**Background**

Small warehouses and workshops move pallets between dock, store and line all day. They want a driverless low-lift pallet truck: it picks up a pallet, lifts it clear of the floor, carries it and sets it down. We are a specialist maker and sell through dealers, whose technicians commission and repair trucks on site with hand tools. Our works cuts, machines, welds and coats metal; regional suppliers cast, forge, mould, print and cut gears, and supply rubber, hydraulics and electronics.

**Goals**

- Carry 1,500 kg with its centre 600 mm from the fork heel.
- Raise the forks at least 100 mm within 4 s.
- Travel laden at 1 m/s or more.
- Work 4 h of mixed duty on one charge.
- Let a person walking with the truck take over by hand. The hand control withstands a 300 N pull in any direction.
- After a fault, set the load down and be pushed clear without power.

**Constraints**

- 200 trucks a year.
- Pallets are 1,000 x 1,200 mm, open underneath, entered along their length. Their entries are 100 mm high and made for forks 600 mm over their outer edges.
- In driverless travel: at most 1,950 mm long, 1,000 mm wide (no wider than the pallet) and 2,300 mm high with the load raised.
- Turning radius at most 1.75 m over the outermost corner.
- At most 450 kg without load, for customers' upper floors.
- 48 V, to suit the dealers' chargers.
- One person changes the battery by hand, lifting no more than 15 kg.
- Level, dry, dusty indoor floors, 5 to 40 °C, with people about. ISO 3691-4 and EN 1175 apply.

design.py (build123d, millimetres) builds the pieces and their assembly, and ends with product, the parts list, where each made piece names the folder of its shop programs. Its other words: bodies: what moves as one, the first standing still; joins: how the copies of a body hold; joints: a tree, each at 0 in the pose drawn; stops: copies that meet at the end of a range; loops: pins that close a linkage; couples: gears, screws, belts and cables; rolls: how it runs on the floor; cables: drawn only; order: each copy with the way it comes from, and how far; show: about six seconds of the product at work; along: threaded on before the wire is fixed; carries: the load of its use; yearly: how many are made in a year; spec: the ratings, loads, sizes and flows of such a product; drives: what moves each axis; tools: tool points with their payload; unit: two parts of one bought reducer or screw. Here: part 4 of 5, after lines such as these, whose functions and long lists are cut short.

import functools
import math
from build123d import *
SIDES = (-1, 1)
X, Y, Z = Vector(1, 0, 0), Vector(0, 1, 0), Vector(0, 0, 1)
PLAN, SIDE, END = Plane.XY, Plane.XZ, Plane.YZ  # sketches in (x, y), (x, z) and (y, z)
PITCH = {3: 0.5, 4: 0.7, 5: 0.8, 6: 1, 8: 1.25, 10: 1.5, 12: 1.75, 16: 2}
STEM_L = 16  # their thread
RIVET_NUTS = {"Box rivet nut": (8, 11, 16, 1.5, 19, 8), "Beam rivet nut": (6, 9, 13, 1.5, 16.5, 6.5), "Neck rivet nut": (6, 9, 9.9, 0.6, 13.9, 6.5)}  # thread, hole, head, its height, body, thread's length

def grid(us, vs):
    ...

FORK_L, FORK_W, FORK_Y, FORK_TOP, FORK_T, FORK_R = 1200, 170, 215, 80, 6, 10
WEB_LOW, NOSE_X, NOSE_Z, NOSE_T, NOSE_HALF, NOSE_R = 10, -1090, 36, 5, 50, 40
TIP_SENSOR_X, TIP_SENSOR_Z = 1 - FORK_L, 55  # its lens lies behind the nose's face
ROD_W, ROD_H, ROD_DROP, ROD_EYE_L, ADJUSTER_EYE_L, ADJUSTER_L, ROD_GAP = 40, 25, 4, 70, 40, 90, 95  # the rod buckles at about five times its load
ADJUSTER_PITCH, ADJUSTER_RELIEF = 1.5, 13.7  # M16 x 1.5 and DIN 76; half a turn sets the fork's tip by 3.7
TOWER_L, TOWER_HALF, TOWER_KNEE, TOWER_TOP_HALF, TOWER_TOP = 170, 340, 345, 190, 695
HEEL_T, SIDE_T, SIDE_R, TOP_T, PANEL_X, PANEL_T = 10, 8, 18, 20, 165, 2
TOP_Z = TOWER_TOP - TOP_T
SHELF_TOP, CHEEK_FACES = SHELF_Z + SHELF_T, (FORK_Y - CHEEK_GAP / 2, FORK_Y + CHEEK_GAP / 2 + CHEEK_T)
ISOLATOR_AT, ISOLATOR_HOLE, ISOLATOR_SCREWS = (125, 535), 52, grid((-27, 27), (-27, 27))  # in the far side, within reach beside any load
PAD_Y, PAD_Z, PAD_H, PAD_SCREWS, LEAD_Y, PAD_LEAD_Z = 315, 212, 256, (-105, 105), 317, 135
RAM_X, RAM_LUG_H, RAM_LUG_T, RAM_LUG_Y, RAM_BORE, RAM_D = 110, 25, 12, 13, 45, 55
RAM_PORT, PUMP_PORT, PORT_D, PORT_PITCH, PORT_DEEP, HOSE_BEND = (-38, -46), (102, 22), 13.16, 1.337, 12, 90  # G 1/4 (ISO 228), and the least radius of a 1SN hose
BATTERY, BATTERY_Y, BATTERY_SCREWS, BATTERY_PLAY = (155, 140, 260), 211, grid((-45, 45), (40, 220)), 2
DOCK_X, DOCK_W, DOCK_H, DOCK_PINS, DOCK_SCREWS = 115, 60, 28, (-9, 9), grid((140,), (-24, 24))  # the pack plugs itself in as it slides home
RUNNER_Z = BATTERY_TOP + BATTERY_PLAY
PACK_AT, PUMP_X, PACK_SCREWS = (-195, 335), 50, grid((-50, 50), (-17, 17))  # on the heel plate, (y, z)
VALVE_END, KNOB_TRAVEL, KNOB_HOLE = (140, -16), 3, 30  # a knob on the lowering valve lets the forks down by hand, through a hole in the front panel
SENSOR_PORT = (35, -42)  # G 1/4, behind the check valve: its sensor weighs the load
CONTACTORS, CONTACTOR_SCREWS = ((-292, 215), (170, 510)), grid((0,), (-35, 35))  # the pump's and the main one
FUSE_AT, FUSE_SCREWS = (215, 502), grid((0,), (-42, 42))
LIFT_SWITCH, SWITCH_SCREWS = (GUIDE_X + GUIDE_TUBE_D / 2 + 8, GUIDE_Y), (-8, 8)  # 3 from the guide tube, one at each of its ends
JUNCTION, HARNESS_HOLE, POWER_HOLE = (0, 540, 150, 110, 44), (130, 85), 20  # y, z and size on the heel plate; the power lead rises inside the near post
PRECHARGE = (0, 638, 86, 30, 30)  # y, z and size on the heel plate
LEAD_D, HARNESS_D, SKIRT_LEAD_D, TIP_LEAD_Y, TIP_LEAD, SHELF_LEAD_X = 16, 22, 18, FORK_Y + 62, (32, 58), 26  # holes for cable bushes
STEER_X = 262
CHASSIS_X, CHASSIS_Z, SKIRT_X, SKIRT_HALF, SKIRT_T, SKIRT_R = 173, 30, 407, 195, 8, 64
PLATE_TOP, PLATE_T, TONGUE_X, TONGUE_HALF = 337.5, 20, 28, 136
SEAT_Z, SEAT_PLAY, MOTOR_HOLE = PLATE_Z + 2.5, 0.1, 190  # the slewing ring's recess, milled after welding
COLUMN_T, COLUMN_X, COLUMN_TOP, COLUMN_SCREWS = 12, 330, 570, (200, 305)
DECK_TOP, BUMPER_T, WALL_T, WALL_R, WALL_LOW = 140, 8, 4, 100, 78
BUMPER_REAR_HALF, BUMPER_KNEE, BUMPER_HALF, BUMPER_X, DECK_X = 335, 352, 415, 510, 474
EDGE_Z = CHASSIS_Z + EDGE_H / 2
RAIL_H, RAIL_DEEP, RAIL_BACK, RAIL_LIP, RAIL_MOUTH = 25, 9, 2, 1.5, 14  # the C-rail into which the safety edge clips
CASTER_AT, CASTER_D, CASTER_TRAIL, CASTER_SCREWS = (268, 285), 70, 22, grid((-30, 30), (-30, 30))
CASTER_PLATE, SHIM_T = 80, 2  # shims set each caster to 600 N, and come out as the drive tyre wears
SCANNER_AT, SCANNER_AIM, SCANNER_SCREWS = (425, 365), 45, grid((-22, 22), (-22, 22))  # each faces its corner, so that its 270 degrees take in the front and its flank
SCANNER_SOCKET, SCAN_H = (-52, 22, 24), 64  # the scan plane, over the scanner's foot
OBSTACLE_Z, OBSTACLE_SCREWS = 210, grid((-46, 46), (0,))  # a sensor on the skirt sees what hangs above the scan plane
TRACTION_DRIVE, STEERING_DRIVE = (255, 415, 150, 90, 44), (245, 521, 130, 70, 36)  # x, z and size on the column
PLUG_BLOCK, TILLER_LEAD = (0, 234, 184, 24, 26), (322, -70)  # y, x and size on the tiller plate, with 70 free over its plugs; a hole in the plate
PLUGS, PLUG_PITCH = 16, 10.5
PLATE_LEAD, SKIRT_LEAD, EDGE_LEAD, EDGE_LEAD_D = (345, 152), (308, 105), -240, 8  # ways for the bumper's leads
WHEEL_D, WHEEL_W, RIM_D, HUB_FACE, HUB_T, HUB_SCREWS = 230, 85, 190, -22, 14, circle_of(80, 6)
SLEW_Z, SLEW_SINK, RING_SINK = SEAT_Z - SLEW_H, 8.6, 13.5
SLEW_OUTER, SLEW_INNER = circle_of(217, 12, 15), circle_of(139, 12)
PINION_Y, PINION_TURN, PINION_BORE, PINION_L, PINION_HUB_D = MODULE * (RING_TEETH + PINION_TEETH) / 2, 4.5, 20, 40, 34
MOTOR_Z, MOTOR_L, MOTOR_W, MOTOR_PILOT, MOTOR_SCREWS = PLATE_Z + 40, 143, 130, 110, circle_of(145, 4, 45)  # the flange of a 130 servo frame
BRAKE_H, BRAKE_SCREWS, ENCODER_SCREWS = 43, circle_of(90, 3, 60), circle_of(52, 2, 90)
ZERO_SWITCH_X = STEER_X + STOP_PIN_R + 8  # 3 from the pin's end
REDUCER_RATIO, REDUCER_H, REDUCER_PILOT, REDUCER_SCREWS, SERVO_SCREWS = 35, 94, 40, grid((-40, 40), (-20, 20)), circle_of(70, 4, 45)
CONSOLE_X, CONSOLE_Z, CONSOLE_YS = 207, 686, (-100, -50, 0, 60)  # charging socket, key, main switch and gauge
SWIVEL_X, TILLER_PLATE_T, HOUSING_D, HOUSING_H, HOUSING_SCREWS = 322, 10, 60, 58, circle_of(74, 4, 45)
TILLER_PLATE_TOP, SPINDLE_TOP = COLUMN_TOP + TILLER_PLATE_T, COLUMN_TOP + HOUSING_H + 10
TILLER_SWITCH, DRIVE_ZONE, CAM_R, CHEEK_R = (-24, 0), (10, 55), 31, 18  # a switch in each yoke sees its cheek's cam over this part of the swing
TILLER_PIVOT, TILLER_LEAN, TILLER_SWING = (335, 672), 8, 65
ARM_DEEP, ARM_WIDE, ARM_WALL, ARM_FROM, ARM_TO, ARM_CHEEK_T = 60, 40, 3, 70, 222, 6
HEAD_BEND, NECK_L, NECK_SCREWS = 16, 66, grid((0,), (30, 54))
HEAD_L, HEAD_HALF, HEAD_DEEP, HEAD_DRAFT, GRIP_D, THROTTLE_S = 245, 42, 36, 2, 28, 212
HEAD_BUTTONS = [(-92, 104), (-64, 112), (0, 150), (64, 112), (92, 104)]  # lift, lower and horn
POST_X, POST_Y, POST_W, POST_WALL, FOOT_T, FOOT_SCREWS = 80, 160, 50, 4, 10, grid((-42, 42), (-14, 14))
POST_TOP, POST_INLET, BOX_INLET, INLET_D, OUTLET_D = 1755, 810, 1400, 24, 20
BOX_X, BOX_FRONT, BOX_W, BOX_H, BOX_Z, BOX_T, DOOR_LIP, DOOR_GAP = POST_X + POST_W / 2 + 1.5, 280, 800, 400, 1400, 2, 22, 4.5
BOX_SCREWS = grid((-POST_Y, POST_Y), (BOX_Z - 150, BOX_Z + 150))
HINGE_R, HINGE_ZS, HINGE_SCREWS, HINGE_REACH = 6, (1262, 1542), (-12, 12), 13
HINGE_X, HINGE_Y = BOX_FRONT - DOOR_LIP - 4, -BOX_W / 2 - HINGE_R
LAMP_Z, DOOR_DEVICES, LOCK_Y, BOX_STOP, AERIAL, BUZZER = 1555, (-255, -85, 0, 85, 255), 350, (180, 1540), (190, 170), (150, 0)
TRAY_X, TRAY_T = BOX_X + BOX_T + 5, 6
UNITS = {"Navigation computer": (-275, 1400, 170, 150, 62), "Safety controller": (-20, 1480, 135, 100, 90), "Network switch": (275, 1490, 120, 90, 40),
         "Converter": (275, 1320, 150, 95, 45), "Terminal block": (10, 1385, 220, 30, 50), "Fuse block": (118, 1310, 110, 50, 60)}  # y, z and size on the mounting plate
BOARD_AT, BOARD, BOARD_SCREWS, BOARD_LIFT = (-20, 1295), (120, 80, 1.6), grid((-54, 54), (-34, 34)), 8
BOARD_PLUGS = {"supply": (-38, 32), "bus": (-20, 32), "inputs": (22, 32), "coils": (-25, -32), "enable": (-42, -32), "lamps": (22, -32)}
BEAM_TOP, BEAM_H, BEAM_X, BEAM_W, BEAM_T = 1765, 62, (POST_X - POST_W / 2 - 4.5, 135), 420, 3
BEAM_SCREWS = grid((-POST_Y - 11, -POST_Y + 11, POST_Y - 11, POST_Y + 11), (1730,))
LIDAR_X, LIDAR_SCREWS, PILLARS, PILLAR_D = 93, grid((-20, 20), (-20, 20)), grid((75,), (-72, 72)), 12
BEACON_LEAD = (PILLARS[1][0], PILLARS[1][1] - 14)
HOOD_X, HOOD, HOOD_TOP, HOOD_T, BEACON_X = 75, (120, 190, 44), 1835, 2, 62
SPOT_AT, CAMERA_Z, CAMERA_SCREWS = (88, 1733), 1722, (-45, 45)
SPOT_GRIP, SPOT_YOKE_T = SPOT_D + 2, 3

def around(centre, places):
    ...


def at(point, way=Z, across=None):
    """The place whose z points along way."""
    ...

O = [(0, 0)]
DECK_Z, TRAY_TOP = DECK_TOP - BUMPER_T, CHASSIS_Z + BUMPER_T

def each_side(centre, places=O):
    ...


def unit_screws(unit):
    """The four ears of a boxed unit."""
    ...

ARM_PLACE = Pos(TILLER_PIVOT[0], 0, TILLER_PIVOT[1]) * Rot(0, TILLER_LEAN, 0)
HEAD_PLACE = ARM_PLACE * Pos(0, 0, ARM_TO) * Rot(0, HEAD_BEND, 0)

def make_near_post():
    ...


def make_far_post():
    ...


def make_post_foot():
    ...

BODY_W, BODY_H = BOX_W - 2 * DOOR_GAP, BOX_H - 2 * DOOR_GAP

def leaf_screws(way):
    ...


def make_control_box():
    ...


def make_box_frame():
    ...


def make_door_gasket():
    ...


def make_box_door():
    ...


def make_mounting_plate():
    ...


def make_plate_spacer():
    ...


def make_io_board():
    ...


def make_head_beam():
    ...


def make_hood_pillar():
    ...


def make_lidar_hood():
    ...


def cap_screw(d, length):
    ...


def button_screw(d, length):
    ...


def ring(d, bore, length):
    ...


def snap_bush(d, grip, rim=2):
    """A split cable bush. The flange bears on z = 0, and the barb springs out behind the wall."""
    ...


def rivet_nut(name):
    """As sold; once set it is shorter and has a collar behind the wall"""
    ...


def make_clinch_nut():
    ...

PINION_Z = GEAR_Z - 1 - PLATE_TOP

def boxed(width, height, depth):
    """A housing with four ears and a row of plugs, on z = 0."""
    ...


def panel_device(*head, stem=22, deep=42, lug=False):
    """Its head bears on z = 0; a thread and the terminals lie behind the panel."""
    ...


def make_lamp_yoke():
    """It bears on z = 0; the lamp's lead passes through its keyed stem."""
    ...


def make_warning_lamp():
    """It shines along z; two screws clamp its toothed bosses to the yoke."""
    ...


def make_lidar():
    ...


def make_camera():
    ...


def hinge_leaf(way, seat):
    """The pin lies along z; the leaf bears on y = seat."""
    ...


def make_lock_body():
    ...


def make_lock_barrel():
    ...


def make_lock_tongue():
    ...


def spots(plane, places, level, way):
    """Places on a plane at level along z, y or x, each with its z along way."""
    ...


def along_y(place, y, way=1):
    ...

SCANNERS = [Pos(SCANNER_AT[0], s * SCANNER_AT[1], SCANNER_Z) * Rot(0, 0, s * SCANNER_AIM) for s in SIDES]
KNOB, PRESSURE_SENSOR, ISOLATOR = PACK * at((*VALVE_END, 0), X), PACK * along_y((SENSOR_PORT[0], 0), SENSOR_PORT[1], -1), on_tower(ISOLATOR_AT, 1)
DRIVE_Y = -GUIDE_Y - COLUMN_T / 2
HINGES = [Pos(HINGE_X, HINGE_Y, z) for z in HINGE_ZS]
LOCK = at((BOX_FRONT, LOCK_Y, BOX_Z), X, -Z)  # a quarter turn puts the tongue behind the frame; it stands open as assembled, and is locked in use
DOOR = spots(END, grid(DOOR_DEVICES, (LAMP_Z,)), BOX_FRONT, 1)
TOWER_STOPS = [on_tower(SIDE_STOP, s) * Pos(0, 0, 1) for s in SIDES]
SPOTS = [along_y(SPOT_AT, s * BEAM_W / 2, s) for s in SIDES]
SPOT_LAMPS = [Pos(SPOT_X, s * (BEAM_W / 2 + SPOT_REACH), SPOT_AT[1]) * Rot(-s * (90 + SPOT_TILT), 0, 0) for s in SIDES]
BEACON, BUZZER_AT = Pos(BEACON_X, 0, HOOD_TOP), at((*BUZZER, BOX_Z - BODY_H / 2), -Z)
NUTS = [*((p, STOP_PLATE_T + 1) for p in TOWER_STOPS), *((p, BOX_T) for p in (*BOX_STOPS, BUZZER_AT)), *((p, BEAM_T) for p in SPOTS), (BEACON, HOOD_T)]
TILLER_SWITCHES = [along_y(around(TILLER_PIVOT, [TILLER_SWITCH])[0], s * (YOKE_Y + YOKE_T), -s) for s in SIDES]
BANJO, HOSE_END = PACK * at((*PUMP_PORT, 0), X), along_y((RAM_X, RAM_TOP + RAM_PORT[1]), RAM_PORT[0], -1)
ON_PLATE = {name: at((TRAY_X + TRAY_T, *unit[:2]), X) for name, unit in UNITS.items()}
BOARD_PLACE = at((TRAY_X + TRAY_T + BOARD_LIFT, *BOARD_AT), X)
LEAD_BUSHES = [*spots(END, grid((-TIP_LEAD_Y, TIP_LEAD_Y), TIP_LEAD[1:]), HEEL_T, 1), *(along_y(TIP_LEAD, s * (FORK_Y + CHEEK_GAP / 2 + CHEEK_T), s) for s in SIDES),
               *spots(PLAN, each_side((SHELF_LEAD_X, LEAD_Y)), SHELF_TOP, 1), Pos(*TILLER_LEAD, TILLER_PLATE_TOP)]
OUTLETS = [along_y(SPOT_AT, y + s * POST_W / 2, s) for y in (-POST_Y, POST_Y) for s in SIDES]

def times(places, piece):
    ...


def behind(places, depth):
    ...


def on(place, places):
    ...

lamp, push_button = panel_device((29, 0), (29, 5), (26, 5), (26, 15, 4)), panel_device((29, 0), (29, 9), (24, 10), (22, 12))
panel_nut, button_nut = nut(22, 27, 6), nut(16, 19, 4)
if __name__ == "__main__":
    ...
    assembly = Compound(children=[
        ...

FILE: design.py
        *times(on(ISOLATOR, spots(PLAN, ISOLATOR_SCREWS, 4, 1)), button_screw(5, 12)),  # Isolator screw
        Pos(POST_X, -POST_Y, 0) * make_near_post(),  # Near post-1
        Pos(POST_X, POST_Y, 0) * make_far_post(),  # Far post-1
        *times(spots(PLAN, each_side((POST_X, POST_Y)), TOWER_TOP, 1), make_post_foot()),  # Post foot
        *times(spots(PLAN, each_side((POST_X, POST_Y), FOOT_SCREWS), TOWER_TOP + FOOT_T, 1), cap_screw(8, 25)),  # Foot screw
        *times(spots(END, BOX_SCREWS, POST_X + POST_W / 2, 1), rivet_nut("Box rivet nut")),  # Box rivet nut
        *times(spots(END, BEAM_SCREWS, POST_X - POST_W / 2, -1), rivet_nut("Beam rivet nut")),  # Beam rivet nut
        Pos() * make_control_box(),  # Control box-1
        Pos() * make_box_frame(),  # Box frame-1
        Pos() * make_door_gasket(),  # Door gasket-1
        Pos() * make_mounting_plate(),  # Mounting plate-1
        *times(spots(END, BOX_SCREWS, BOX_X + BOX_T, 1), make_plate_spacer()),  # Plate spacer
        *times(spots(END, BOX_SCREWS, TRAY_X + TRAY_T, 1), cap_screw(8, 35)),  # Box screw
        ON_PLATE["Navigation computer"] * boxed(*UNITS["Navigation computer"][2:]),  # Navigation computer-1
        ON_PLATE["Safety controller"] * boxed(*UNITS["Safety controller"][2:]),  # Safety controller-1
        ON_PLATE["Network switch"] * boxed(*UNITS["Network switch"][2:]),  # Network switch-1
        ON_PLATE["Converter"] * boxed(*UNITS["Converter"][2:]),  # Converter-1
        ON_PLATE["Terminal block"] * boxed(*UNITS["Terminal block"][2:]),  # Terminal block-1
        ON_PLATE["Fuse block"] * boxed(*UNITS["Fuse block"][2:]),  # Fuse block-1
        *times(spots(END, [p for unit in UNITS.values() for p in unit_screws(unit)], TRAY_X + TRAY_T + 2, 1), button_screw(4, 8)),  # Unit screw
        BOARD_PLACE * make_io_board(),  # IO board-1
        *times(on(BOARD_PLACE, spots(PLAN, BOARD_SCREWS, -BOARD_LIFT, 1)), ring(6, 3.2, BOARD_LIFT)),  # Board spacer
        *times(on(BOARD_PLACE, spots(PLAN, BOARD_SCREWS, BOARD[2], 1)), cap_screw(3, 14)),  # Board screw
        Pos() * make_box_door(),  # Box door-1
        *times(HINGES, hinge_leaf(-1, HINGE_R + DOOR_GAP)),  # Box hinge leaf
        *times(HINGES, hinge_leaf(1, HINGE_R)),  # Door hinge leaf
        *times(spots(SIDE, leaf_screws(-1), HINGE_Y, -1), button_screw(4, 16)),  # Box leaf screw
        *times(spots(SIDE, leaf_screws(1), HINGE_Y, -1), button_screw(4, 10)),  # Door leaf screw
        *times([*spots(SIDE, leaf_screws(-1), BOX_T - BODY_W / 2, 1), *spots(SIDE, leaf_screws(1), BOX_T - BOX_W / 2, 1)], make_clinch_nut()),  # Clinch nut
        *times(spots(END, grid((-POST_Y, POST_Y), (BOX_INLET,)), TRAY_X + TRAY_T, 1), snap_bush(INLET_D, TRAY_X + TRAY_T - POST_X - POST_W / 2 + POST_WALL)),  # Box cable bush
        along_y((POST_X, POST_INLET), POST_Y - POST_W / 2, -1) * snap_bush(INLET_D, POST_WALL),  # Post cable bush-1
        *times(OUTLETS, snap_bush(OUTLET_D, POST_WALL, 1)),  # Head cable bush
        Pos(*BEACON_LEAD, BEAM_TOP) * snap_bush(8, BEAM_T, 1.5),  # Beacon cable bush-1
        *times(LEAD_BUSHES, snap_bush(LEAD_D, HEEL_T)),  # Lead bush
        *times([Pos(*HARNESS_HOLE, TOWER_TOP), *spots(PLAN, each_side(PLATE_LEAD), PLATE_TOP, 1)], snap_bush(HARNESS_D, PLATE_T)),  # Harness bush
        *times([along_y(SKIRT_LEAD, s * (SKIRT_HALF - SKIRT_T), -s) for s in SIDES], snap_bush(SKIRT_LEAD_D, SKIRT_T)),  # Skirt cable bush
        *times(spots(END, [(EDGE_LEAD, EDGE_Z)], BUMPER_X + RAIL_BACK, 1), snap_bush(EDGE_LEAD_D, WALL_T + RAIL_BACK, 1.5)),  # Edge cable bush-1
        LOCK * make_lock_body(),  # Lock body-1
        LOCK * make_lock_barrel(),  # Lock barrel-1
        LOCK * make_lock_tongue(),  # Lock tongue-1
        LOCK * at((0, 0, -21), -Z) * ring(12, 4.3, 1),  # Tongue washer-1
        LOCK * at((0, 0, -22), -Z) * button_screw(4, 8),  # Tongue screw-1
        *times([DOOR[0], DOOR[4]], push_button),  # Push button
        *times(DOOR[1:3], lamp),  # Status lamp
        DOOR[3] * lamp,  # Run lamp-1
        *times(behind([*DOOR, LOCK], BOX_T + 6), panel_nut),  # Door nut
        BUZZER_AT * panel_device((46, 0), (46, 18), (36, 28)),  # Buzzer-1
        Pos(*AERIAL, BOX_Z + BODY_H / 2) * panel_device((22, 0), (22, 6), (11, 10), (10, 50), (6, 110), stem=16, deep=22),  # Aerial-1
        Pos(*AERIAL, BOX_Z + BODY_H / 2 - BOX_T - 4) * button_nut,  # Aerial nut-1
        *times([place * Pos(0, 0, -t - 6) for place, t in NUTS], panel_nut),  # Panel nut
        Pos() * make_head_beam(),  # Head beam-1
        *times(spots(END, BEAM_SCREWS, BEAM_X[0], -1), button_screw(6, 25)),  # Beam screw
        Pos(LIDAR_X, 0, BEAM_TOP) * make_lidar(),  # Navigation lidar-1
        *times([*spots(PLAN, around((LIDAR_X, 0), LIDAR_SCREWS), BEAM_TOP - BEAM_T, -1), *spots(END, grid(CAMERA_SCREWS, (CAMERA_Z,)), BEAM_X[1] - BEAM_T, -1)], button_screw(4, 8)),  # Head screw
        Pos(BEAM_X[1], 0, CAMERA_Z) * make_camera(),  # Depth camera-1
        *times(SPOTS, make_lamp_yoke()),  # Lamp yoke
        *times(SPOT_LAMPS, make_warning_lamp()),  # Warning lamp
        *times([place * at((s * (SPOT_GRIP / 2 + SPOT_YOKE_T), 0, 0), X * s) for place in SPOT_LAMPS for s in SIDES], button_screw(6, 12)),  # Lamp screw
        *times(spots(PLAN, PILLARS, BEAM_TOP, 1), make_hood_pillar()),  # Hood pillar
        *times([*spots(PLAN, PILLARS, BEAM_TOP - BEAM_T, -1), *spots(PLAN, PILLARS, HOOD_TOP, 1)], button_screw(6, 12)),  # Pillar screw
        Pos() * make_lidar_hood(),  # Lidar hood-1
        BEACON * panel_device((64, 0), (64, 8), (61, 8), (58, 65, 10), deep=18),  # Beacon-1
    ])


# Product

def made(name, material, finish, **more):
    return {name: {"folder": name.lower().replace(" ", "_"), "material": material, "finish": finish, **more}}


def bought(name, what, finish=None, material=None, grams=None, **more):
    return {name: {"bought": what, **{k: v for k, v in (("finish", finish), ("material", material), ("grams", grams)) if v}, **more}}


def thread(d, start, end, male=False, pitch=None):
    return {"male": male, "d": d, "pitch": pitch or PITCH[d], "from": list(start), "to": list(end)}


def tapped(d, plane, places, start, end):
    return [thread(d, a.position, b.position) for a, b in zip(spots(plane, places, start, 1), spots(plane, places, end, 1))]


def stem(d=22):
    return [thread(d, (0, 0, -0.5), (0, 0, -STEM_L), True, 1.5 if d == 22 else 1)]


def n(name, *numbers):
    """Copies by number."""
    return [f"{name}-{k}" for k in numbers]


def upto(name, last, first=1):
    return n(name, *range(first, last + 1))


def one(*names):
    return [f"{name}-1" for name in names]


def pair(name, k):
    return n(name, 2 * k - 1, 2 * k)


S355, S235, DC01, CRMO, ALU = "structural steel S355", "mild steel S235", "steel DC01", "alloy steel 42CrMo4", "aluminium 6061-T6"
GREY, BLACK, YELLOW, ZINC = "#45464b paint", "#1c1c1e paint", "#f09c14 paint", "zinc steel"
DARK, RED = "#1d1d20 plastic", "#d42a2a plastic"
GEARBOX = "helical bevel wheel gearbox 28:1, 250 N m, oil filled, with bearings and lip seal"
TRACTION = "servo motor 130 mm, spigot 110, 48 V, 1570 W, 5 N m, 3000 rpm"
REDUCER = "planetary reducer 60 mm, 35:1, 90 N m, long nose"
STEERING = "servo motor 60 mm, 48 V, 400 W, 1.27 N m, 3000 rpm, absolute safety encoder, second shaft end with hexagon 8 past the encoder"
POWER_PACK = "hydraulic power pack 48 V, 1.2 kW, 1.25 cm3 gear pump, 0.7 l tank, relief 125 bar, check valve, normally shut 24 V lowering valve with flow regulator and hand override"
RAM = "hydraulic cylinder 45/25 x 124, single acting, eye ends for 20 mm pins, 180 bar"
SLEWING = "crossed roller slewing ring with bolt holes, bore 115, 240 across, 28 high, sealed, static 135 kN"
SPRING_BRAKE = "spring-applied motor brake 8 N m, 24 V 25 W, keyed hub 14, with encoder seat and a latching, monitored hand release"
CASTER = "spring-loaded swivel caster 70 x 40 polyurethane, 250 kg, 600 N preload"
SCANNER = "safety laser scanner 24 V 4 W, 270 degrees, PL d, eight field sets picked by three input pairs"
SAFETY_EDGE = "pressure-sensitive EPDM safety edge 44 x 24 with clip-in foot, 8k2, sealed ends"
MAIN_ISOLATOR = "battery isolator 48 V 150 A, quarter turn with detents, covered studs"
FLOOR_LAMP = "LED floor warning lamp 24 V 5 W, narrow beam, in a swivel yoke with M22 stem"
STOP = "emergency stop mushroom button for a 22 mm hole, head 40, twist release, 2 NC, low body"
GAS_SPRING = "gas spring with eyes 6/15, stroke 60, length 195, 300 N"
THROTTLE = "hall throttle sensor 24 V, CAN, five switch inputs, with return spring and stops, 35 degrees each way"
BELLY = "plunger switch 16 mm with long guide and return spring, 5 mm travel, 1 NO + 1 NC"
HINGE, CAM_LOCK = "cabinet hinge 40 x 44, 170 degrees", "quarter-turn cabinet lock 22 mm with long escutcheon, detent and cranked tongue"

PIECES = [
    *(made(name, S355, GREY) for name in (
        "Skirt", "Drive plate", "Guide tube", "Column", "Link lug", "Cylinder lug", "Bumper deck", "Bumper tray", "Bumper wall", "Bumper rib", "Heel plate", "Fork", "Fork nose", "Pivot boss",
        "Fork stiffener", "Near tower side", "Far tower side", "Tower top", "Shelf", "Inner cheek", "Outer cheek", "Tiller spindle", "Tiller yoke", "Tiller stop", "Tiller cheek")),
    *(made(name, S355, BLACK) for name in ("Crank hub", "Crank arm", "Crank lever", "Crank tie", "Link plate", "Rod eye", "Adjuster eye", "Arm cheek", "Arm hub", "Arm lug", "Pin keeper", "Wheel hub")),
    made("Push rod", S355, BLACK, threads=[thread(16, (-ROD_GAP, 0, 0), (-ROD_GAP - 40, 0, 0), pitch=ADJUSTER_PITCH)]),
    made("Adjuster stud", CRMO, BLACK, threads=[thread(16, (0, 0, 37), (0, 0, ADJUSTER_L), True, ADJUSTER_PITCH)]),
    *(made(name, S235, GREY) for name in ("Near post", "Far post", "Post foot", "Tiller arm", "Tiller neck", "Tiller plate", "Swivel lug", "Swivel stop", "Stop plate", "Battery hatch", "Battery runner",
                                         "Cover bracket", "Head beam", "Scanner lid")),
    *(made(name, DC01, GREY) for name in ("Front panel", "Lidar hood")),
    *(made(name, DC01, YELLOW) for name in ("Control box", "Box frame", "Box door")),
    *(made(name, CRMO, ZINC) for name in ("Cylinder pin", "Tiller pin", "Load axle")),
    *(made(name, CRMO, "blackened steel") for name in ("Ring gear", "Steering pinion", "Rod pin", "Link pin", "Crank pin", "Arm pin")),
    *(made(name, S235, ZINC) for name in ("Guide cap", "Wheel spacer", "Bearing spacer", "Caster shim", "Scanner plate")), made("Throttle shaft", S355, ZINC),
    *(made(name, ALU, "aluminium") for name in ("Motor ring", "Plate spacer", "Mounting plate")),
    *(made(name, ALU, "black anodised aluminium") for name in ("Tiller housing", "Hood pillar")),
    made("Rating plate", "aluminium 5052-H32", "#6d6e74 paint"),
    made("Guide rod", "hardened shaft steel", "ground steel"),
    made("Drive cover", "ABS", "#f0a40c plastic"),
    made("Top deck", "ABS", DARK), made("Tiller deck", "ABS", DARK), made("Front shell", "PA6-GF30", DARK), made("Rear shell", "PA6-GF30", DARK), made("Throttle wing", "PA12", RED), made("Belly button", "PA12", RED),
    made("IO board", "FR4", "green"),
    made("Heel gusset", S355, GREY),

    bought("Gearbox case", GEARBOX, BLACK, "cast iron", 14500), bought("Gearbox input", GEARBOX, "steel", "steel", 750), bought("Gearbox layshaft", GEARBOX, "steel", "steel", 1150),
    bought("Gearbox output", GEARBOX, "steel", "steel", 4300, threads=tapped(10, PLAN, HUB_SCREWS, HUB_FACE, -8.1)),
    bought("Traction stator", TRACTION, BLACK, "steel", 6200, threads=tapped(5, PLAN, BRAKE_SCREWS, MOTOR_L, MOTOR_L - 12)), bought("Traction rotor", TRACTION, "steel", "steel", 2600),
    bought("Brake", SPRING_BRAKE, ZINC, "steel", 1800, threads=tapped(3, PLAN, ENCODER_SCREWS, BRAKE_H, BRAKE_H - 9)), bought("Brake disc", SPRING_BRAKE, "steel", "steel", 200),
    bought("Brake lever", SPRING_BRAKE, "#d42a2a paint", "steel", 100),
    bought("Traction encoder", "magnetic incremental safety encoder 5 V, 1024 lines, contact-free", DARK, "aluminium", 60),
    bought("Reducer case", REDUCER, "aluminium", "aluminium", 950, threads=tapped(5, PLAN, SERVO_SCREWS, REDUCER_H, REDUCER_H - 12)), bought("Reducer input", REDUCER, "steel", "steel", 150),
    bought("Reducer output", REDUCER, "steel", "steel", 580, threads=tapped(5, PLAN, O, PINION_Z + 0.5, PINION_Z + 14)),
    bought("Steering stator", STEERING, BLACK, "steel", 950), bought("Steering rotor", STEERING, "steel", "steel", 400),
    bought("Slewing outer ring", SLEWING, "ground steel", "bearing steel", 3971),
    bought("Slewing inner ring", SLEWING, "ground steel", "bearing steel", 2829, threads=tapped(8, PLAN, SLEW_INNER, SLEW_Z, SEAT_Z)),
    bought("Drive tyre", "press-on polyurethane tyre 230 x 85 x 190 on a steel band, 1120 kg", "#d8641c rubber", "polyurethane on steel", 2600),
    bought("Load wheel", "pallet truck roller 74 x 93, polyurethane on steel, for two 6204, 700 kg", "#8a3a1c plastic", "steel", 1000),
    bought("Caster plate", CASTER, ZINC, "steel", 700, threads=tapped(8, PLAN, CASTER_SCREWS, DECK_Z - SHIM_T, DECK_Z - SHIM_T - 8)), bought("Caster fork", CASTER, ZINC, "steel", 750),
    bought("Caster wheel", CASTER, "#8a3a1c plastic", "steel", 450),
    bought("Cylinder barrel", RAM, BLACK, "steel", 2400, threads=[thread(PORT_D, (0, RAM_PORT[0], RAM_PORT[1]), (0, RAM_PORT[0] + PORT_DEEP, RAM_PORT[1]), pitch=PORT_PITCH)]),
    bought("Cylinder rod", RAM, "chrome", "steel, hard chromed", 1450),
    bought("Power pack", POWER_PACK, BLACK, "steel", 6500, threads=[thread(PORT_D, (*PUMP_PORT, 0), (PUMP_PORT[0] - PORT_DEEP, PUMP_PORT[1], 0), pitch=PORT_PITCH),
                                                                    thread(PORT_D, (*SENSOR_PORT, 0), (SENSOR_PORT[0], SENSOR_PORT[1] + PORT_DEEP, 0), pitch=PORT_PITCH)]),
    bought("Lowering knob", POWER_PACK, "#d42a2a paint", "steel", 25),
    bought("Pressure sensor", "pressure sensor G 1/4, 250 bar, 24 V, CAN, with sealing ring", "stainless steel", "stainless steel", 70, threads=[thread(PORT_D, (0, 0, 0), (0, 0, -10), True, PORT_PITCH)]),
    *(bought(name, f"swaged {kind} G 1/4 for a DN 5 hose, 250 bar", ZINC, "steel", grams, threads=[thread(PORT_D, (0, 0, 0), (0, 0, -10), True, PORT_PITCH)])
      for name, kind, grams in (("Hose banjo", "banjo end", 105), ("Hose end", "male end", 55))),
    bought("Battery", "lithium iron phosphate battery 48 V 23 Ah with protection board, thermistor, finger-proof drawer socket and sunk grips", "#24508c paint", "steel", 11500,
           threads=tapped(6, END, BATTERY_SCREWS, -BATTERY[0] / 2, 12 - BATTERY[0] / 2)),
    bought("Battery plug", "floating drawer connector 48 V 120 A, 2 poles", DARK, "PA6", 120, threads=tapped(5, PLAN, DOCK_SCREWS, 0, -10)),
    bought("Battery isolator", MAIN_ISOLATOR, DARK, "PA6", 290), bought("Isolator knob", MAIN_ISOLATOR, RED, "PA6", 25),
    bought("Precharge unit", "precharge unit 48 V: relay with 24 V coil and a 22 ohm 50 W resistor", "aluminium", "aluminium", 130),
    bought("Contactor", "DC contactor 48 V 100 A, 24 V coil with suppressor, mirror contact and stud cover", DARK, "PA6", 430),
    bought("Fuse holder", "fuse holder with stud cover and a slow 60 A 80 V fuse", DARK, "PA6", 115),
    bought("Junction box", "junction box 48 V 100 A with negative bar, 30 A, 20 A, 10 A and 5 A fuses, covered studs and keyed plugs", "grey plastic", "PA6", 600),
    bought("Plug block", f"sensor and CAN plug block 24 V, {PLUGS} keyed plugs, each with a 1 A resettable fuse", "grey plastic", "PA6", 185),
    bought("Traction drive", "servo drive 48 V, 40 A, 100 A peak, 24 V logic supply, CAN, safe torque off, safe brake control, safe encoder output", "aluminium", "aluminium", 900),
    bought("Steering drive", "servo drive 48 V, 12 A, 36 A peak, 24 V logic supply, CAN, safe torque off, safe encoder output", "aluminium", "aluminium", 450),
    bought("Navigation computer", "fanless industrial computer 24 V 30 W with CAN and RS-485", BLACK, "aluminium", 1900),
    bought("Safety controller", "two-channel safety controller 24 V 7 W, PL e, with 28 inputs, two encoder inputs, four relay outputs and eight safe semiconductor outputs", "yellow plastic", "PC", 800),
    bought("Network switch", "Ethernet switch with WLAN client 24 V 6 W", "#24508c paint", "aluminium", 420),
    bought("Converter", "DC converter 48 V to 24 V, 200 W", "aluminium", "aluminium", 650), bought("Terminal block", "double-deck terminal block, 84 ways, 20 A, with keyed plugs", "grey plastic", "PA6", 430),
    bought("Fuse block", "electronic fuse block 24 V, eight current-limiting channels, each set from 1 to 4 A", "grey plastic", "PC", 260),
    bought("Proximity switch", "inductive proximity switch 24 V, 26 x 10 x 12, 8 mm range", "#e08a18 plastic", "PBT", 15),
    bought("Tiller switch", "flush inductive proximity switch M8 x 1, 15 long, 24 V, 2 mm range", "stainless steel", "stainless steel", 8, threads=[thread(8, (0, 0, 0), (0, 0, 15), True, 1)]),
    bought("Safety scanner", SCANNER, BLACK, "aluminium", 550, threads=tapped(6, PLAN, SCANNER_SCREWS, 0, 12)), bought("Scanner window", SCANNER, DARK, "PC", 120),
    bought("Safety edge", SAFETY_EDGE, "black rubber", "rubber EPDM", 620),
    bought("Edge rail", "aluminium C-rail 25 x 9 for a safety edge, bent and drilled to order", "aluminium", "aluminium", 240),
    bought("Disc spring stack", "seven disc springs DIN 2093 A 12.5 x 6.2 x 0.7 in series, free length 7, fitted 6, 450 N", "blackened spring steel", "spring steel", 3.6),
    bought("Obstacle sensor", "time-of-flight obstacle sensor 24 V 2 W, CAN", BLACK, "aluminium", 220),
    bought("Lamp yoke", FLOOR_LAMP, BLACK, "steel", 150, threads=stem()),
    bought("Warning lamp", FLOOR_LAMP, DARK, "aluminium", 230, threads=[t for s in SIDES for t in tapped(6, END, O, s * SPOT_GRIP / 2, s * (SPOT_GRIP / 2 - 12))]),
    bought("Pallet switch", "pressure-sensitive pallet switch pad 256 x 34, 24 V", DARK, "aluminium", 255),
    bought("Fork tip sensor", "photoelectric sensor M12 x 1, 24 V, 300 mm range", DARK, "brass", 25, threads=[thread(12, (0, 0, 0), (0, 0, 35), True, 1)]),
    bought("Navigation lidar", "navigation lidar 24 V 6 W, 360 degrees, Ethernet", DARK, "aluminium", 350, threads=tapped(4, PLAN, LIDAR_SCREWS, 0, 8)),
    bought("Depth camera", "depth camera 24 V 4 W, Ethernet", BLACK, "aluminium", 240, threads=tapped(4, END, grid(CAMERA_SCREWS, (0,)), 0, 9)),
    bought("Emergency stop button", STOP, DARK, "PA6", 42, threads=stem()), bought("Emergency stop head", STOP, RED, "PA6", 14),
    bought("Box stop button", STOP.replace("40", "30"), DARK, "PA6", 42, threads=stem()), bought("Box stop head", STOP.replace("40", "30"), RED, "PA6", 9),
    bought("Stop disc", "yellow emergency stop disc 66 mm", "#f2c84a plastic", "PVC", 4),
    *(bought(name, what, finish, "PA6", grams, threads=stem(d)) for name, what, finish, grams, d in (
        ("Charging socket", "charging socket 22 mm, 48 V 30 A, with cap and a pilot contact that the plug opens", "#5a1418 plastic", 45, 22), ("Key switch", "key switch 22 mm, off, manual and automatic, with a supply contact for 48 V 10 A and two mode contacts", DARK, 60, 22),
        ("Battery gauge", "battery gauge 22 mm, 48 V", DARK, 45, 22), ("Push button", "push button 22 mm, 24 V, 1 NO", "#9a8c60 plastic", 35, 22),
        ("Status lamp", "signal lamp 22 mm, LED, 24 V", "#a07828 plastic", 20, 22), ("Run lamp", "signal lamp 22 mm, LED, 24 V, green", "#30e890 plastic", 20, 22),
        ("Buzzer", "buzzer 22 mm, 24 V 1 W", DARK, 45, 22),
        ("Beacon", "LED beacon 24 V 2 W, red, M22 stem", RED, 110, 22), ("Aerial", "WLAN aerial, M16 stem", DARK, 30, 16),
        ("Tiller button", "push button 16 mm, 24 V, 1 NO", "#8c8d92 plastic", 9, 16), ("Belly switch", BELLY, DARK, 14, 16))),
    bought("Belly plunger", BELLY, "steel", "steel", 8),
    *(bought(name, "panel nut M22 x 1.5", DARK, "PA6", 3, threads=[thread(22, (0, 0, 0), (0, 0, 6), pitch=1.5)]) for name in ("Panel nut", "Deck nut", "Door nut")),
    *(bought(name, "panel nut M16 x 1", "brass", "brass", 4, threads=[thread(16, (0, 0, 0), (0, 0, 4), pitch=1)]) for name in ("Button nut", "Aerial nut")),
    bought("Tiller angle sensor", "hollow-shaft magnetic absolute encoder 24 V, CAN, bore 18", DARK, "aluminium", 90),
    bought("Throttle sensor", THROTTLE, DARK, "PA6", 25), bought("Throttle rotor", THROTTLE, "white plastic", "acetal", 4),
    bought("Gas spring rod", GAS_SPRING, "chrome", "steel", 30), bought("Gas spring tube", GAS_SPRING, BLACK, "steel", 60),
    bought("Box hinge leaf", HINGE, "chrome", "zinc", 45), bought("Door hinge leaf", HINGE, "chrome", "zinc", 35),
    bought("Lock body", CAM_LOCK, "chrome", "zinc", 95, threads=stem()), bought("Lock barrel", CAM_LOCK, "chrome", "zinc", 25, threads=tapped(4, PLAN, O, -20.8, -12)),
    bought("Lock tongue", "cranked lock tongue 38 mm with ramp, 8 mm square", ZINC, "steel", 20),
    bought("Door gasket", "self-adhesive hollow EPDM sponge door seal 12 x 5, 30 N a metre at 30%", "black foam", "foam", 35),
    bought("Hole plug", "nylon snap-in hole plug, hole and wall 28 x 8", "#45464b plastic", "PA6", 2, flexible=True),
    bought("Deck plug", "nylon snap-in hole plug, hole and wall 32 x 8, head 40", "#c4c5c8 plastic", "PA6", 3, flexible=True),
    bought("Shim ring", "shim ring 20 x 28 x 2, steel, DIN 988", "steel", "steel", 4.7),
    bought("Tongue washer", "large washer ISO 7093, 4.3 x 12 x 1", ZINC, "steel", 0.8), bought("Cover washer", "large washer ISO 7093, 6.4 x 18 x 1.6", ZINC, "steel", 2.8),
    *(bought(name, what, "tin-plated steel", "mild steel strip with sintered bronze and PTFE lining", grams) for name, what, grams in (
        ("Guide bush", "wrapped composite bush 30 x 34 x 30", 46), ("Eye bush", "wrapped composite bush 16 x 18 x 20", 8), ("Arm bush", "flanged composite bush 20 x 23 x 16.5, flange 30", 16),
        ("Crank bush", "flanged composite bush 20 x 23 x 21.5, flange 30", 20), ("Tiller bush", "flanged composite bush 16 x 18 x 12, flange 24", 7),
        ("Rod bush", "wrapped composite bush 18 x 20 x 25", 11), ("Spindle bush", "flanged composite bush 35 x 39 x 16, flange 47", 36))),
    *(bought(name, what, "blackened spring steel", "spring steel", grams, flexible=True) for name, what, grams in (
        ("Circlip", "shaft circlip DIN 471 16 x 1, groove 15.2 x 1.1", 0.8), ("Large circlip", "shaft circlip DIN 471 20 x 1.2, groove 19 x 1.3", 1.3),
        ("Rod circlip", "shaft circlip DIN 471 18 x 1.2, groove 17 x 1.3", 1.1), ("Spindle circlip", "shaft circlip DIN 471 35 x 1.5, groove 33 x 1.6", 4))),
    *(bought(name, f"slotted spring pin ISO 8752 {size}, heavy duty", "blackened spring steel", "spring steel", grams) for name, size, grams in (
        ("Arm spring pin", "5 x 32", 3.1), ("Axle spring pin", "5 x 40", 3.8), ("Gas spring pin", "6 x 40", 5.5), ("Steering stop pin", "12 x 60", 32))),
    bought("Pinion key", "parallel key DIN 6885 A 6 x 6 x 36", "steel", "steel C45", 10), bought("Pinion washer", "shaft end washer 5.5 x 28 x 2", ZINC, "steel", 9),
    *(bought(name, f"steel standoff, hexagon 8, {length} long, M5 stud and M5 socket", ZINC, "steel", 0.42 * length,
             threads=[thread(5, (0, 0, 0), (0, 0, -8), True), thread(5, (0, 0, length), (0, 0, length - 10))]) for name, length in (("Long standoff", 90), ("Short standoff", 35))),

    *(bought(name, f"split nylon snap-in cable bush, hole and wall {size}", DARK, "PA6", grams, flexible=True) for name, size, grams in (
        ("Box cable bush", "24 x 18.5", 2), ("Post cable bush", "24 x 4", 0.8), ("Head cable bush", "20 x 4", 0.5), ("Beacon cable bush", "8 x 3", 0.2),
        ("Lead bush", "16 x 10", 0.8), ("Harness bush", "22 x 20", 2), ("Skirt cable bush", "18 x 8", 0.8), ("Edge cable bush", "8 x 6", 0.2))),
    *(bought(name, f"blind rivet nut M{d}, {kind}, steel", ZINC, ZINC, grams, threads=[thread(d, (0, 0, length - body), (0, 0, -body))])
      for (name, (d, *_, body, length)), (kind, grams) in zip(RIVET_NUTS.items(), (("flat head, sheet 3-5.5", 7.3), ("flat head, sheet 3-5.5", 4.7), ("reduced head, sheet 0.5-3", 3.4)))),
    bought("Board spacer", "aluminium spacer 3.2 x 6 x 8", "aluminium", "aluminium", 0.5),
    # Screws in metal threads are set with medium thread lock; those that pass through ABS have a nylon patch instead.
    *(bought(name, what) for what, names in {
        "BEARING 6204": ("Wheel bearing outer ring", "Wheel bearing inner ring"),
        "ORING 51x4": ("Friction ring",), "ISO7089 M6": ("Neck washer",), "CLINCH M4": ("Clinch nut",), "ISO2338 6x36": ("Gas spring dowel",), "TAPPING 2.9x13": ("Throttle sensor screw",),
        "ISO4035 M16x1.5": ("Adjuster nut",), "ISO4035 M12x1": ("Tip sensor nut",), "ISO4035 M8x1": ("Tiller switch nut",), "TAPPING 4.2x13": ("Shell screw",),
        "ISO4762 M3x10": ("Wing screw", "Encoder screw"), "ISO4762 M3x14": ("Switch screw", "Board screw"), "ISO4762 M4x16": ("Sensor screw",),
        "ISO4762 M5x12": ("Pinion screw, thread lock",), "ISO4762 M5x16": ("Steering motor screw",), "ISO4762 M5x45": ("Brake screw",),
        "ISO4762 M6x14": ("Pump screw",), "ISO4762 M6x16": ("Housing screw",), "ISO4762 M6x20": ("Tiller plate screw",), "ISO4762 M6x25": ("Reducer screw",),
        "ISO4762 M8x25": ("Ring gear screw", "Foot screw"), "ISO4762 M8x30": ("Motor screw",), "ISO4762 M8x35": ("Slewing screw", "Box screw"),
        "ISO4762 M8x40": ("Motor ring screw",), "ISO4762 M10x25": ("Hub screw",), "ISO4762 M10x45": ("Gearbox screw",),
        "ISO7380 M4x8": ("Drive screw", "Junction screw", "Plug block screw", "Unit screw", "Head screw", "Edge screw", "Tongue screw"),
        "ISO7380 M4x10": ("Door leaf screw", "Obstacle sensor screw"), "ISO7380 M4x16": ("Box leaf screw",),
        "ISO7380 M5x10": ("Panel screw", "Switchgear screw", "Deck screw"), "ISO7380 M5x12": ("Pallet switch screw", "Plug screw", "Isolator screw"),
        "ISO7380 M6x12": ("Cover screw", "Pillar screw", "Hatch screw", "Scanner screw", "Lid screw", "Lamp screw"), "ISO7380 M6x16": ("Levelling screw",), "ISO7380 M6x20": ("Neck screw",), "ISO7380 M6x25": ("Beam screw",),
        "ISO7380 M8x20": ("Caster screw",), "ISO7380 M10x20": ("Guide screw, thread lock",)}.items() for name in names),
]


# Wiring

def cable(d, *corners, radius=None):
    """A cable through corners, each rounded to radius or 3.3 d; a name among them is the body that holds those after it."""
    bodies, points = [], []
    for corner in corners:
        if isinstance(corner, str):
            body = corner
        else:
            bodies.append(body)
            points.append(Vector(corner))
    ways = [(b - a).normalized() for a, b in zip(points, points[1:])]
    marks = [(bodies[0], points[0], ways[0])]
    for body, p, before, after in zip(bodies[1:], points[1:], ways, ways[1:]):
        back = (radius or 3.3 * d) * math.tan(math.radians(before.get_angle(after)) / 2)
        marks += [(body, p - before * back, before), (body, p + after * back, after)] if back > 0.5 else [(body, p, after)]
    marks.append((bodies[-1], points[-1], ways[-1]))
    return {"d": d, "finish": "black rubber", "through": [[body, [round(c, 2) for c in p], [round(c, 4) for c in way]] for body, p, way in marks]}


def within(place, *points):
    return [(place * Pos(*p)).position for p in points]


def socket(unit, along):
    y, z, _, height, depth = UNITS[unit]
    return Vector(TRAY_X + TRAY_T + depth, y + along, z - height / 2 + 11)


def pad(name):
    return within(BOARD_PLACE, (*BOARD_PLUGS[name], BOARD[2] + 9))[0]


def patch(d, a, b):
    """A lead between two plugs that face the door."""
    level = max(a.X, b.X) + 4 * d
    return d, FRAME, a, (level, a.Y, a.Z), (level, b.Y, b.Z), b


FRAME, CHASSIS = "fork frame", "chassis"
BACK, BEHIND = HEEL_T + 4, HEEL_T + 14  # two layers of cables along the heel plate
J_SIDE, J_LOW, J_FRONT = JUNCTION[2] / 2, JUNCTION[1] - JUNCTION[3] / 2, HEEL_T + JUNCTION[4] - 6
(PUMP_STUD_Y, PUMP_STUD_Z), (MAIN_Y, MAIN_Z), STUD_X, J_TOP = *CONTACTORS, HEEL_T + 76, J_LOW + JUNCTION[3]
HEEL_RUNS = ((-1, 262, 420), (1, 283, 444))  # side, y and z; the far run passes over the battery's runner
PUMP_TOP, VALVE, DOCK_LEAD_X = PACK_AT[1] + 177, (HEEL_T + VALVE_END[0] - 10, PACK_AT[0] + VALVE_END[1], PACK_AT[1] + 18), DOCK_SCREWS[0][0]
HOSE_START, HOSE_STOP = within(BANJO, (0, 48, 9))[0], within(HOSE_END, (0, 0, 38))[0]
HOSE = cable(10, FRAME, HOSE_START, (RAM_X, HOSE_START.Y, HOSE_STOP.Z), HOSE_STOP, radius=HOSE_BEND)  # DN 5, 250 bar (EN 853 1SN)
TOWER_CABLES = [  # the single leads of 8 are 10 mm2
    (8, FRAME, (DOCK_LEAD_X, BATTERY_Y + DOCK_PINS[1], RUNNER_Z), *within(ISOLATOR, (15, 20, -50))),  # battery plug to the isolator
    (8, FRAME, *within(ISOLATOR, (-25, 0, -46)), (HEEL_T + 38, FUSE_AT[0], 524)),  # isolator to the fuse
    (8, FRAME, (HEEL_T + 38, FUSE_AT[0], 492), (STUD_X - 7, FUSE_AT[0], 492), (STUD_X - 7, MAIN_Y + 13, 492)),  # fuse to the main contactor
    (8, FRAME, (BEHIND, FUSE_AT[0] - 15, 476), (BEHIND, 120, 476), (BEHIND, J_SIDE, 494)),  # fuse to the small fuses of charging, converter and precharge
    (8, FRAME, (STUD_X - 7, MAIN_Y, MAIN_Z + 27), (STUD_X - 7, MAIN_Y, 568), (BEHIND, 150, 568), (BEHIND, J_SIDE, 568)),  # switched bus
    (8, FRAME, (DOCK_LEAD_X, BATTERY_Y + DOCK_PINS[0], RUNNER_Z), (DOCK_LEAD_X, BATTERY_Y + DOCK_PINS[0], 456), (100, 142, 456), (BEHIND, 140, 456), (BEHIND, 54, 456), (BEHIND, 54, J_LOW)),  # battery minus
    (8, FRAME, (BEHIND, -J_SIDE, 545), (BEHIND, -205, 545), (128, -260, 470), (128, PUMP_STUD_Y, 390), (128, PUMP_STUD_Y, PUMP_STUD_Z + 17), (STUD_X, PUMP_STUD_Y, PUMP_STUD_Z + 17)),  # to the pump's contactor
    (8, FRAME, (STUD_X, PUMP_STUD_Y, PUMP_STUD_Z - 17), (148, PUMP_STUD_Y, PUMP_STUD_Z - 17), (148, -275, 420), (148, -205, 550), (HEEL_T + 68, -185, 550), (HEEL_T + 68, -185, PUMP_TOP)),  # pump motor plus
    (8, FRAME, (HEEL_T + 32, -181, PUMP_TOP - 5), (BEHIND, -135, PUMP_TOP - 5), (BEHIND, -J_SIDE, PUMP_TOP - 5)),  # pump motor minus
    (4, FRAME, (BACK, -J_SIDE, 492), (BACK, -258, 440), (BACK, -258, PUMP_STUD_Z + 30), (BACK + 8, -258, PUMP_STUD_Z), (BACK + 8, PUMP_STUD_Y + 22, PUMP_STUD_Z - 12)),  # its contactor's coil
    (5, FRAME, (BEHIND, J_SIDE, 520), (BEHIND, MAIN_Y - 22, 520)),  # the main contactor's coil and mirror contact
    *((d, FRAME, (BEHIND, y, J_TOP), (BEHIND, y, PRECHARGE[1] - PRECHARGE[3] / 2)) for d, y in ((6, -10), (4, 10))),  # the precharge resistor, across the main contactor; its relay's coil
    (4, FRAME, *within(PRESSURE_SENSOR, (0, 0, 48), (0, 0, 66)), (45, -300, 372), (BACK, -256, 452), (BACK, -J_SIDE, 499)),  # pressure sensor
    (4, FRAME, VALVE, (*VALVE[:2], 405), (VALVE[0], -149, 430), (BEHIND, -149, 430), (BEHIND, -54, 430), (BEHIND, -54, J_LOW)),  # lowering valve
    *((5, FRAME, *within(place, (0, 0, -42), (0, 0, -62)), (BEHIND, s * 140, 588), (BEHIND, s * J_SIDE, 588)) for s, place in zip(SIDES, TOWER_STOPS)),
    *((4, FRAME, (0, s * LEAD_Y, PAD_LEAD_Z), (SHELF_LEAD_X, s * LEAD_Y, PAD_LEAD_Z), (SHELF_LEAD_X, s * LEAD_Y, SHELF_TOP + 4), (BACK, s * 325, 200), (BACK, s * 325, 350), (BACK, s * y, z),
       (BACK, s * 20, z), (BACK, s * 20, J_LOW)) for s, y, z in HEEL_RUNS),  # pallet switches
    *((4, FRAME, (TIP_SENSOR_X + 45, s * FORK_Y, TIP_SENSOR_Z), (TIP_SENSOR_X + 60, s * FORK_Y, TIP_SENSOR_Z), (NOSE_X + 10, s * (FORK_Y + 70), 62), (-70, s * (FORK_Y + 70), 62), (-25, s * TIP_LEAD_Y, TIP_LEAD[1]),
       (TIP_LEAD[0], s * TIP_LEAD_Y, TIP_LEAD[1]), (TIP_LEAD[0], s * 321, TIP_LEAD[1]), (SHELF_LEAD_X, s * 321, 130), (SHELF_LEAD_X, s * 321, SHELF_TOP + 4), (BACK + 6, s * 325, 200), (BACK + 6, s * 325, 350),
       (BACK, s * y, z - 6), (BACK, s * 10, z - 6), (BACK, s * 10, J_LOW)) for s, y, z in HEEL_RUNS),  # fork tip sensors
    (4, FRAME, (LIFT_SWITCH[0], LIFT_SWITCH[1] - 13, SHELF_TOP + 6), (LIFT_SWITCH[0], 55, SHELF_TOP + 6), (BACK, 0, SHELF_TOP + 10), (BACK, 0, J_LOW)),  # forks up
    (4, FRAME, (LIFT_SWITCH[0], LIFT_SWITCH[1] - 13, TOP_Z - 6), (LIFT_SWITCH[0], 60, TOP_Z - 6), (BEHIND, 50, 640), (BEHIND, 50, J_TOP)),  # forks down
    (14, FRAME, (J_FRONT, 45, 575), (HARNESS_HOLE[0], 62, 575), (*HARNESS_HOLE, 660), (*HARNESS_HOLE, 715), (POST_X, 70, POST_INLET - 3), (POST_X, POST_Y + 10, POST_INLET - 3),
     (POST_X - 11, POST_Y, BOX_INLET + 2), (217, POST_Y, BOX_INLET + 2), socket("Terminal block", 56) + X * 47.5, socket("Terminal block", 56)),  # signal harness, 61 x 0.25 mm2
    (8, FRAME, (BEHIND, -50, J_TOP), (BEHIND, -50, 632), (BEHIND, -POST_Y, 632), (POST_X, -POST_Y, 632), (POST_X, -POST_Y, 760), (POST_X - 10, -POST_Y, BOX_INLET - 5), (205, -POST_Y, BOX_INLET - 5),
     socket("Terminal block", -85) + X * 35.5, socket("Terminal block", -85))]  # power harness, 7 x 1 mm2

BLOCK_X, BLOCK_Z, PLUG_TOP = PLUG_BLOCK[1], TILLER_PLATE_TOP + 12, TILLER_PLATE_TOP + PLUG_BLOCK[4]
DRIVE_PLUG_Y, DRIVE_REAR, TERMINAL_BOX = DRIVE_Y - 13, TRACTION_DRIVE[0] - TRACTION_DRIVE[2] / 2, (STEER_X - 77, MOTOR_Z + 120)
LOOP_Z, LOOP_X = PLATE_TOP + 12, 126
KEY_Y, GAUGE_Y, KEY_LEAD_X, GAUGE_LEAD_Z = CONSOLE_YS[1], CONSOLE_YS[3], CONSOLE_X - 6, CONSOLE_Z - 34


def lift_loop(d, y, *onward):
    """A lead that hangs from the junction box and rises again on the chassis."""
    return d, FRAME, (HEEL_T + 26, y, J_LOW), (HEEL_T + 26, y, LOOP_Z), CHASSIS, (LOOP_X, y, LOOP_Z), *onward


def steering_loop(u, v, z):
    """One of four leads in a bundle from the traction motor to its drive."""
    (x, top), lane = TERMINAL_BOX, 156 + u
    return (6, "drive unit", (x + u, -12 - v, top), (x + u, -12 - v, 543 + v), CHASSIS, (lane, 44 + v, 543 + v), (lane, 44 + v, 372 - v), (lane, -25 - v, 372 - v), (lane, -25 - v, z), (146, DRIVE_PLUG_Y, z),
            (DRIVE_REAR, DRIVE_PLUG_Y, z))


def plug(k, rise):
    """Up from a plug of the block; they are counted from the near end, or back from the far one."""
    y = (k % PLUGS - (PLUGS - 1) / 2) * PLUG_PITCH
    return (BLOCK_X + 1, y, PLUG_TOP), (BLOCK_X + 1, y, PLUG_TOP + rise)


def to_bumper(d, side, k, lane, *onward):
    """A lead from the k-th plug at one end of the block, down past the tiller plate and through the drive plate."""
    x, y, rise = PLATE_LEAD[0] + lane, side * (PLATE_LEAD[1] - lane / 2), 26 + 8 * k
    return d, CHASSIS, *plug(k if side < 0 else -1 - k, rise), (BLOCK_X + 2, side * (128 + 6 * k), PLUG_TOP + rise), (330 + lane, side * (138 - lane), 596 + lane), (x, y, 480), (x, y, 300), *onward


def under_tiller(d, k, u, v, low, *onward):
    """A lead from the plug block, round the deck's well and down through the tiller plate."""
    x, y, rise, level = TILLER_LEAD[0] + u, TILLER_LEAD[1] + v, 14 + 4 * k, BLOCK_Z + 8 - u
    return d, CHASSIS, *plug(k, rise), (BLOCK_X + 12 + u / 2, -88 + v / 2, PLUG_TOP + rise), (BLOCK_X + 28, -84 + v, level), (x, y, level), (x, y, low), *onward


def up_spindle(d, k, u, v, low, *onward):
    """One that goes on up the hollow spindle."""
    return under_tiller(d, k, u, v, low, (SWIVEL_X + u, v, low), (SWIVEL_X + u, v, 560), "tiller yoke", (SWIVEL_X + u, v, SPINDLE_TOP), *onward)


CHASSIS_CABLES = [
    *(lift_loop(d, y, (LOOP_X, y, z), (LOOP_X, DRIVE_PLUG_Y - 14, z), (DRIVE_REAR, DRIVE_PLUG_Y - 14, z)) for d, y, z in (
        (8, -70, 440), (8, -60, 450),  # the traction drive's plus and minus, 10 mm2 each
        (8, -51, 494),  # 24 V logic supply, CAN, safe torque off, safe brake control, hand release and safe encoder lines
        (8, -42, 504))),  # the steering drive's supply, 2 x 2.5 mm2
    (7, CHASSIS, (330, DRIVE_PLUG_Y, 445), (358, DRIVE_PLUG_Y, 445), (358, DRIVE_PLUG_Y, 505), (310, DRIVE_PLUG_Y, 505)),  # the same signal lines from drive to drive
    lift_loop(12, 66, (LOOP_X, 66, 465), (186, 84, 503), (186, 84, BLOCK_Z), (BLOCK_X - 12, 50, BLOCK_Z)),  # to the plug block's gland, 40 x 0.25 and 4 x 0.75 mm2
    lift_loop(9, 50, (LOOP_X, 50, 470), (179, 68, 505), (179, 68, 606), (179, -50, 606), (CONSOLE_X, CONSOLE_YS[0], 606), (CONSOLE_X, CONSOLE_YS[0], CONSOLE_Z - 42)),  # charging, 2 x 4 mm2
    lift_loop(7, 40, (LOOP_X, 40, 474), (148, 57, 500), (184, 57, 520), (190, 65, 560), (190, 65, 614), (KEY_LEAD_X, 32, 614), (KEY_LEAD_X, KEY_Y, 614),
              (KEY_LEAD_X, KEY_Y, CONSOLE_Z - 42)),  # 48 V to the key's supply contact and back, and the gauge's minus, 3 x 1.5 mm2
    (5, CHASSIS, (CONSOLE_X - 10, KEY_Y, GAUGE_LEAD_Z), (179, KEY_Y, GAUGE_LEAD_Z), (179, GAUGE_Y, GAUGE_LEAD_Z), (CONSOLE_X - 10, GAUGE_Y, GAUGE_LEAD_Z)),  # on to the gauge, 2 x 1 mm2
    (7, CHASSIS, (STEER_X - 42, PINION_Y, 516), (190, 130, 516), (143, 128, 516), (143, DRIVE_PLUG_Y, 516), (DRIVE_REAR, DRIVE_PLUG_Y, 516)),  # steering motor and its encoder
    *(steering_loop(u, v, 436 + 7 * k) for k, (v, u) in enumerate(grid((3.5, -3.5), (-3.5, 3.5)))),  # three phases of 6 mm2, and one lead for brake and encoder
    (4, "drive unit", (STEER_X - 50, 14, MOTOR_Z + MOTOR_L + 18), (TERMINAL_BOX[0], 14, MOTOR_Z + MOTOR_L + 18), (TERMINAL_BOX[0], 14, TERMINAL_BOX[1])),  # brake
    (4, "drive unit", (STEER_X - 20, 6, MOTOR_Z + MOTOR_L + BRAKE_H + 8), (200, 6, MOTOR_Z + MOTOR_L + BRAKE_H + 8), (TERMINAL_BOX[0] + 6, 6, TERMINAL_BOX[1])),  # encoder
    *(to_bumper(7, s, 0, -1, (SKIRT_LEAD[0] - 1, s * 155, SKIRT_LEAD[1]), (SKIRT_LEAD[0] - 1, s * 220, SKIRT_LEAD[1]), (345, s * 262, 78), *within(scanner, Vector(SCANNER_SOCKET) - X * 30, SCANNER_SOCKET))
      for s, scanner in zip(SIDES, SCANNERS)),  # scanners, 12 cores each: supply, two switching outputs and three pairs that pick the fields
    to_bumper(4, -1, 1, 5, (SKIRT_LEAD[0] + 5.5, -155, SKIRT_LEAD[1]), (SKIRT_LEAD[0] + 5.5, -212, SKIRT_LEAD[1]), (400, -215, 70), (470, EDGE_LEAD, EDGE_Z), (BUMPER_X + 5, EDGE_LEAD, EDGE_Z)),  # safety edge
    to_bumper(4, 1, 1, 5, (392, 110, OBSTACLE_Z), (392, 0, OBSTACLE_Z), (SKIRT_X, 0, OBSTACLE_Z)),  # obstacle sensor
    (4, CHASSIS, *plug(-3, 40), (BLOCK_X + 2, 140, PLUG_TOP + 40), (340, 126, 607), (357, 138, 480), (362, 125, PLATE_TOP + 6), (ZERO_SWITCH_X, 70, PLATE_TOP + 6), (ZERO_SWITCH_X, 13, PLATE_TOP + 6)),  # steering zero switch
    *((5, CHASSIS, *plug(k, 19), (CONSOLE_X, y, PLUG_TOP + 19), (CONSOLE_X, y, CONSOLE_Z - 42)) for k, y in zip((8, 10), CONSOLE_YS[1:3])),  # the key's mode contacts and the main switch
    (3, CHASSIS, *plug(7, 52), (BLOCK_X - 2, CONSOLE_YS[0], PLUG_TOP + 52), (CONSOLE_X + 10, CONSOLE_YS[0], PLUG_TOP + 52)),  # the charging socket's pilot contact
    under_tiller(4, 2, 2, -4, 540, (SWIVEL_X + 22, -40, 545), (SWIVEL_X + 15, -20, COLUMN_TOP - 11)),  # angle sensor
    up_spindle(5, 3, -2.5, 0, 528, (SWIVEL_X - 2.5, 0, 660), "tiller", *within(ARM_PLACE, (-18, 0, 50), (-18, 0, ARM_TO - 20)),
               *within(HEAD_PLACE, (0, -8, 20), (0, -10, NECK_L + 4), (6, -23, 110), (12, -23, 165), (12, -23, THROTTLE_S - 14))),  # throttle
    up_spindle(3, 4, 1.5, 3, 534, (SWIVEL_X + 1.5, 4, 660), "tiller", *within(ARM_PLACE, (-15, 5, 50), (-15, 5, ARM_TO - 20)),
               *within(HEAD_PLACE, (0, 8, 20), (0, 12, NECK_L + 4), (12, 14, 110), (20, 14, 200), (20, 0, HEAD_L - 19), (7, 0, HEAD_L - 19))),  # belly switch
    *(up_spindle(2, k, u, v, 521, (SWIVEL_X + u, v, 645), (TILLER_PIVOT[0] + TILLER_SWITCH[0], s * 1.5, 655), *within(place, (0, 0, 15)))
      for s, place, (k, u, v) in zip(SIDES, TILLER_SWITCHES, ((5, 1, -3.5), (6, 3.5, -1)))),  # tiller switches
    *((2, "tiller", *within(HEAD_PLACE, (24 - HEAD_DEEP, y, z), (-4, y, z), *[(-4, y * 0.2, 128)] * bool(y), (-9 + k * 3, -23, 172), (-9 + k * 3, -23, THROTTLE_S - 14))) for k, (y, z) in enumerate(HEAD_BUTTONS))]

STEM_X, POST_WAY = BOX_FRONT - 36, SPOT_AT[0] - 14


def from_head(d, side, offset, end, *start):
    """A lead from the head, down a post and into the box."""
    y = side * POST_Y + offset
    return d, FRAME, *start, (POST_WAY, y, BOX_INLET), (215, y, BOX_INLET), (215, end.Y, end.Z), end


BOX_CABLES = [
    patch(7, socket("Terminal block", 90), socket("Converter", -50)), patch(6, socket("Converter", -30), socket("Fuse block", 40)),  # 48 V in, 24 V out
    patch(8, socket("Fuse block", -30), socket("Terminal block", 76)),  # the eight fused branches
    patch(6, socket("Terminal block", 12), socket("Safety controller", 30)),  # the outputs for the scanners' fields and the precharge relay
    patch(5, socket("Terminal block", 42), socket("Network switch", -40)), patch(5, socket("Terminal block", -68), socket("Navigation computer", 60)),
    patch(10, socket("Terminal block", 25), socket("Safety controller", -10)), patch(5, socket("Terminal block", -55), pad("supply")),
    patch(5, socket("Network switch", -25), socket("Navigation computer", 45)), patch(5, socket("Safety controller", -30), socket("Navigation computer", 30)),  # Ethernet
    patch(4, pad("bus"), socket("Navigation computer", 15)), patch(6, pad("inputs"), socket("Terminal block", 0)), patch(5, pad("coils"), socket("Terminal block", -30)),
    patch(4, pad("enable"), socket("Safety controller", -20)),  # a safety relay's contacts in the coils' supply
    (3, FRAME, (*AERIAL, BOX_Z + BODY_H / 2 - 22), (*AERIAL, 1545), (AERIAL[0], 275, 1480), (AERIAL[0], 275, socket("Network switch", 0).Z), socket("Network switch", 0)),
    (3, FRAME, (BUZZER[0], 10, BOX_Z - BODY_H / 2 + 36), (BUZZER[0], 26, BOX_Z - BODY_H / 2 + 36), (BUZZER[0], 26, pad("lamps").Z), pad("lamps") + Y * 18),
    *((5, FRAME, (BOX_STOP[0], s * (BODY_W / 2 - 42), BOX_STOP[1]), (BOX_STOP[0], s * 330, BOX_STOP[1]), (228, s * 200, 1500), (228, end.Y, end.Z), end)
      for s, end in zip(SIDES, (socket("Safety controller", -42), socket("Safety controller", 42)))),
    (5, FRAME, pad("lamps"), (200, pad("lamps").Y, pad("lamps").Z), (235, -365, 1280), (235, -365, 1380), "box door", (262, -365, 1480), (262, -340, 1525), (STEM_X, -140, 1525),
     (STEM_X, DOOR_DEVICES[1] - 10, LAMP_Z)),  # the door's lamps
    *((5, "box door", (STEM_X, a + 10, LAMP_Z), (STEM_X, b - 10, LAMP_Z)) for a, b in zip(DOOR_DEVICES[1:3], DOOR_DEVICES[2:4])),
    (4, FRAME, socket("Safety controller", 15), socket("Safety controller", 15) + X * 52, (240, -300, 1300), (228, -357, 1300), (228, -357, 1380), "box door", (252, -357, 1480), (STEM_X + 8, -350, LAMP_Z),
     (STEM_X, DOOR_DEVICES[0] - 10, LAMP_Z)),  # the door's start and reset buttons
    (4, "box door", (STEM_X, DOOR_DEVICES[0] + 10, LAMP_Z), (STEM_X, -200, 1580), (STEM_X, 200, 1580), (STEM_X, DOOR_DEVICES[4] - 10, LAMP_Z)),
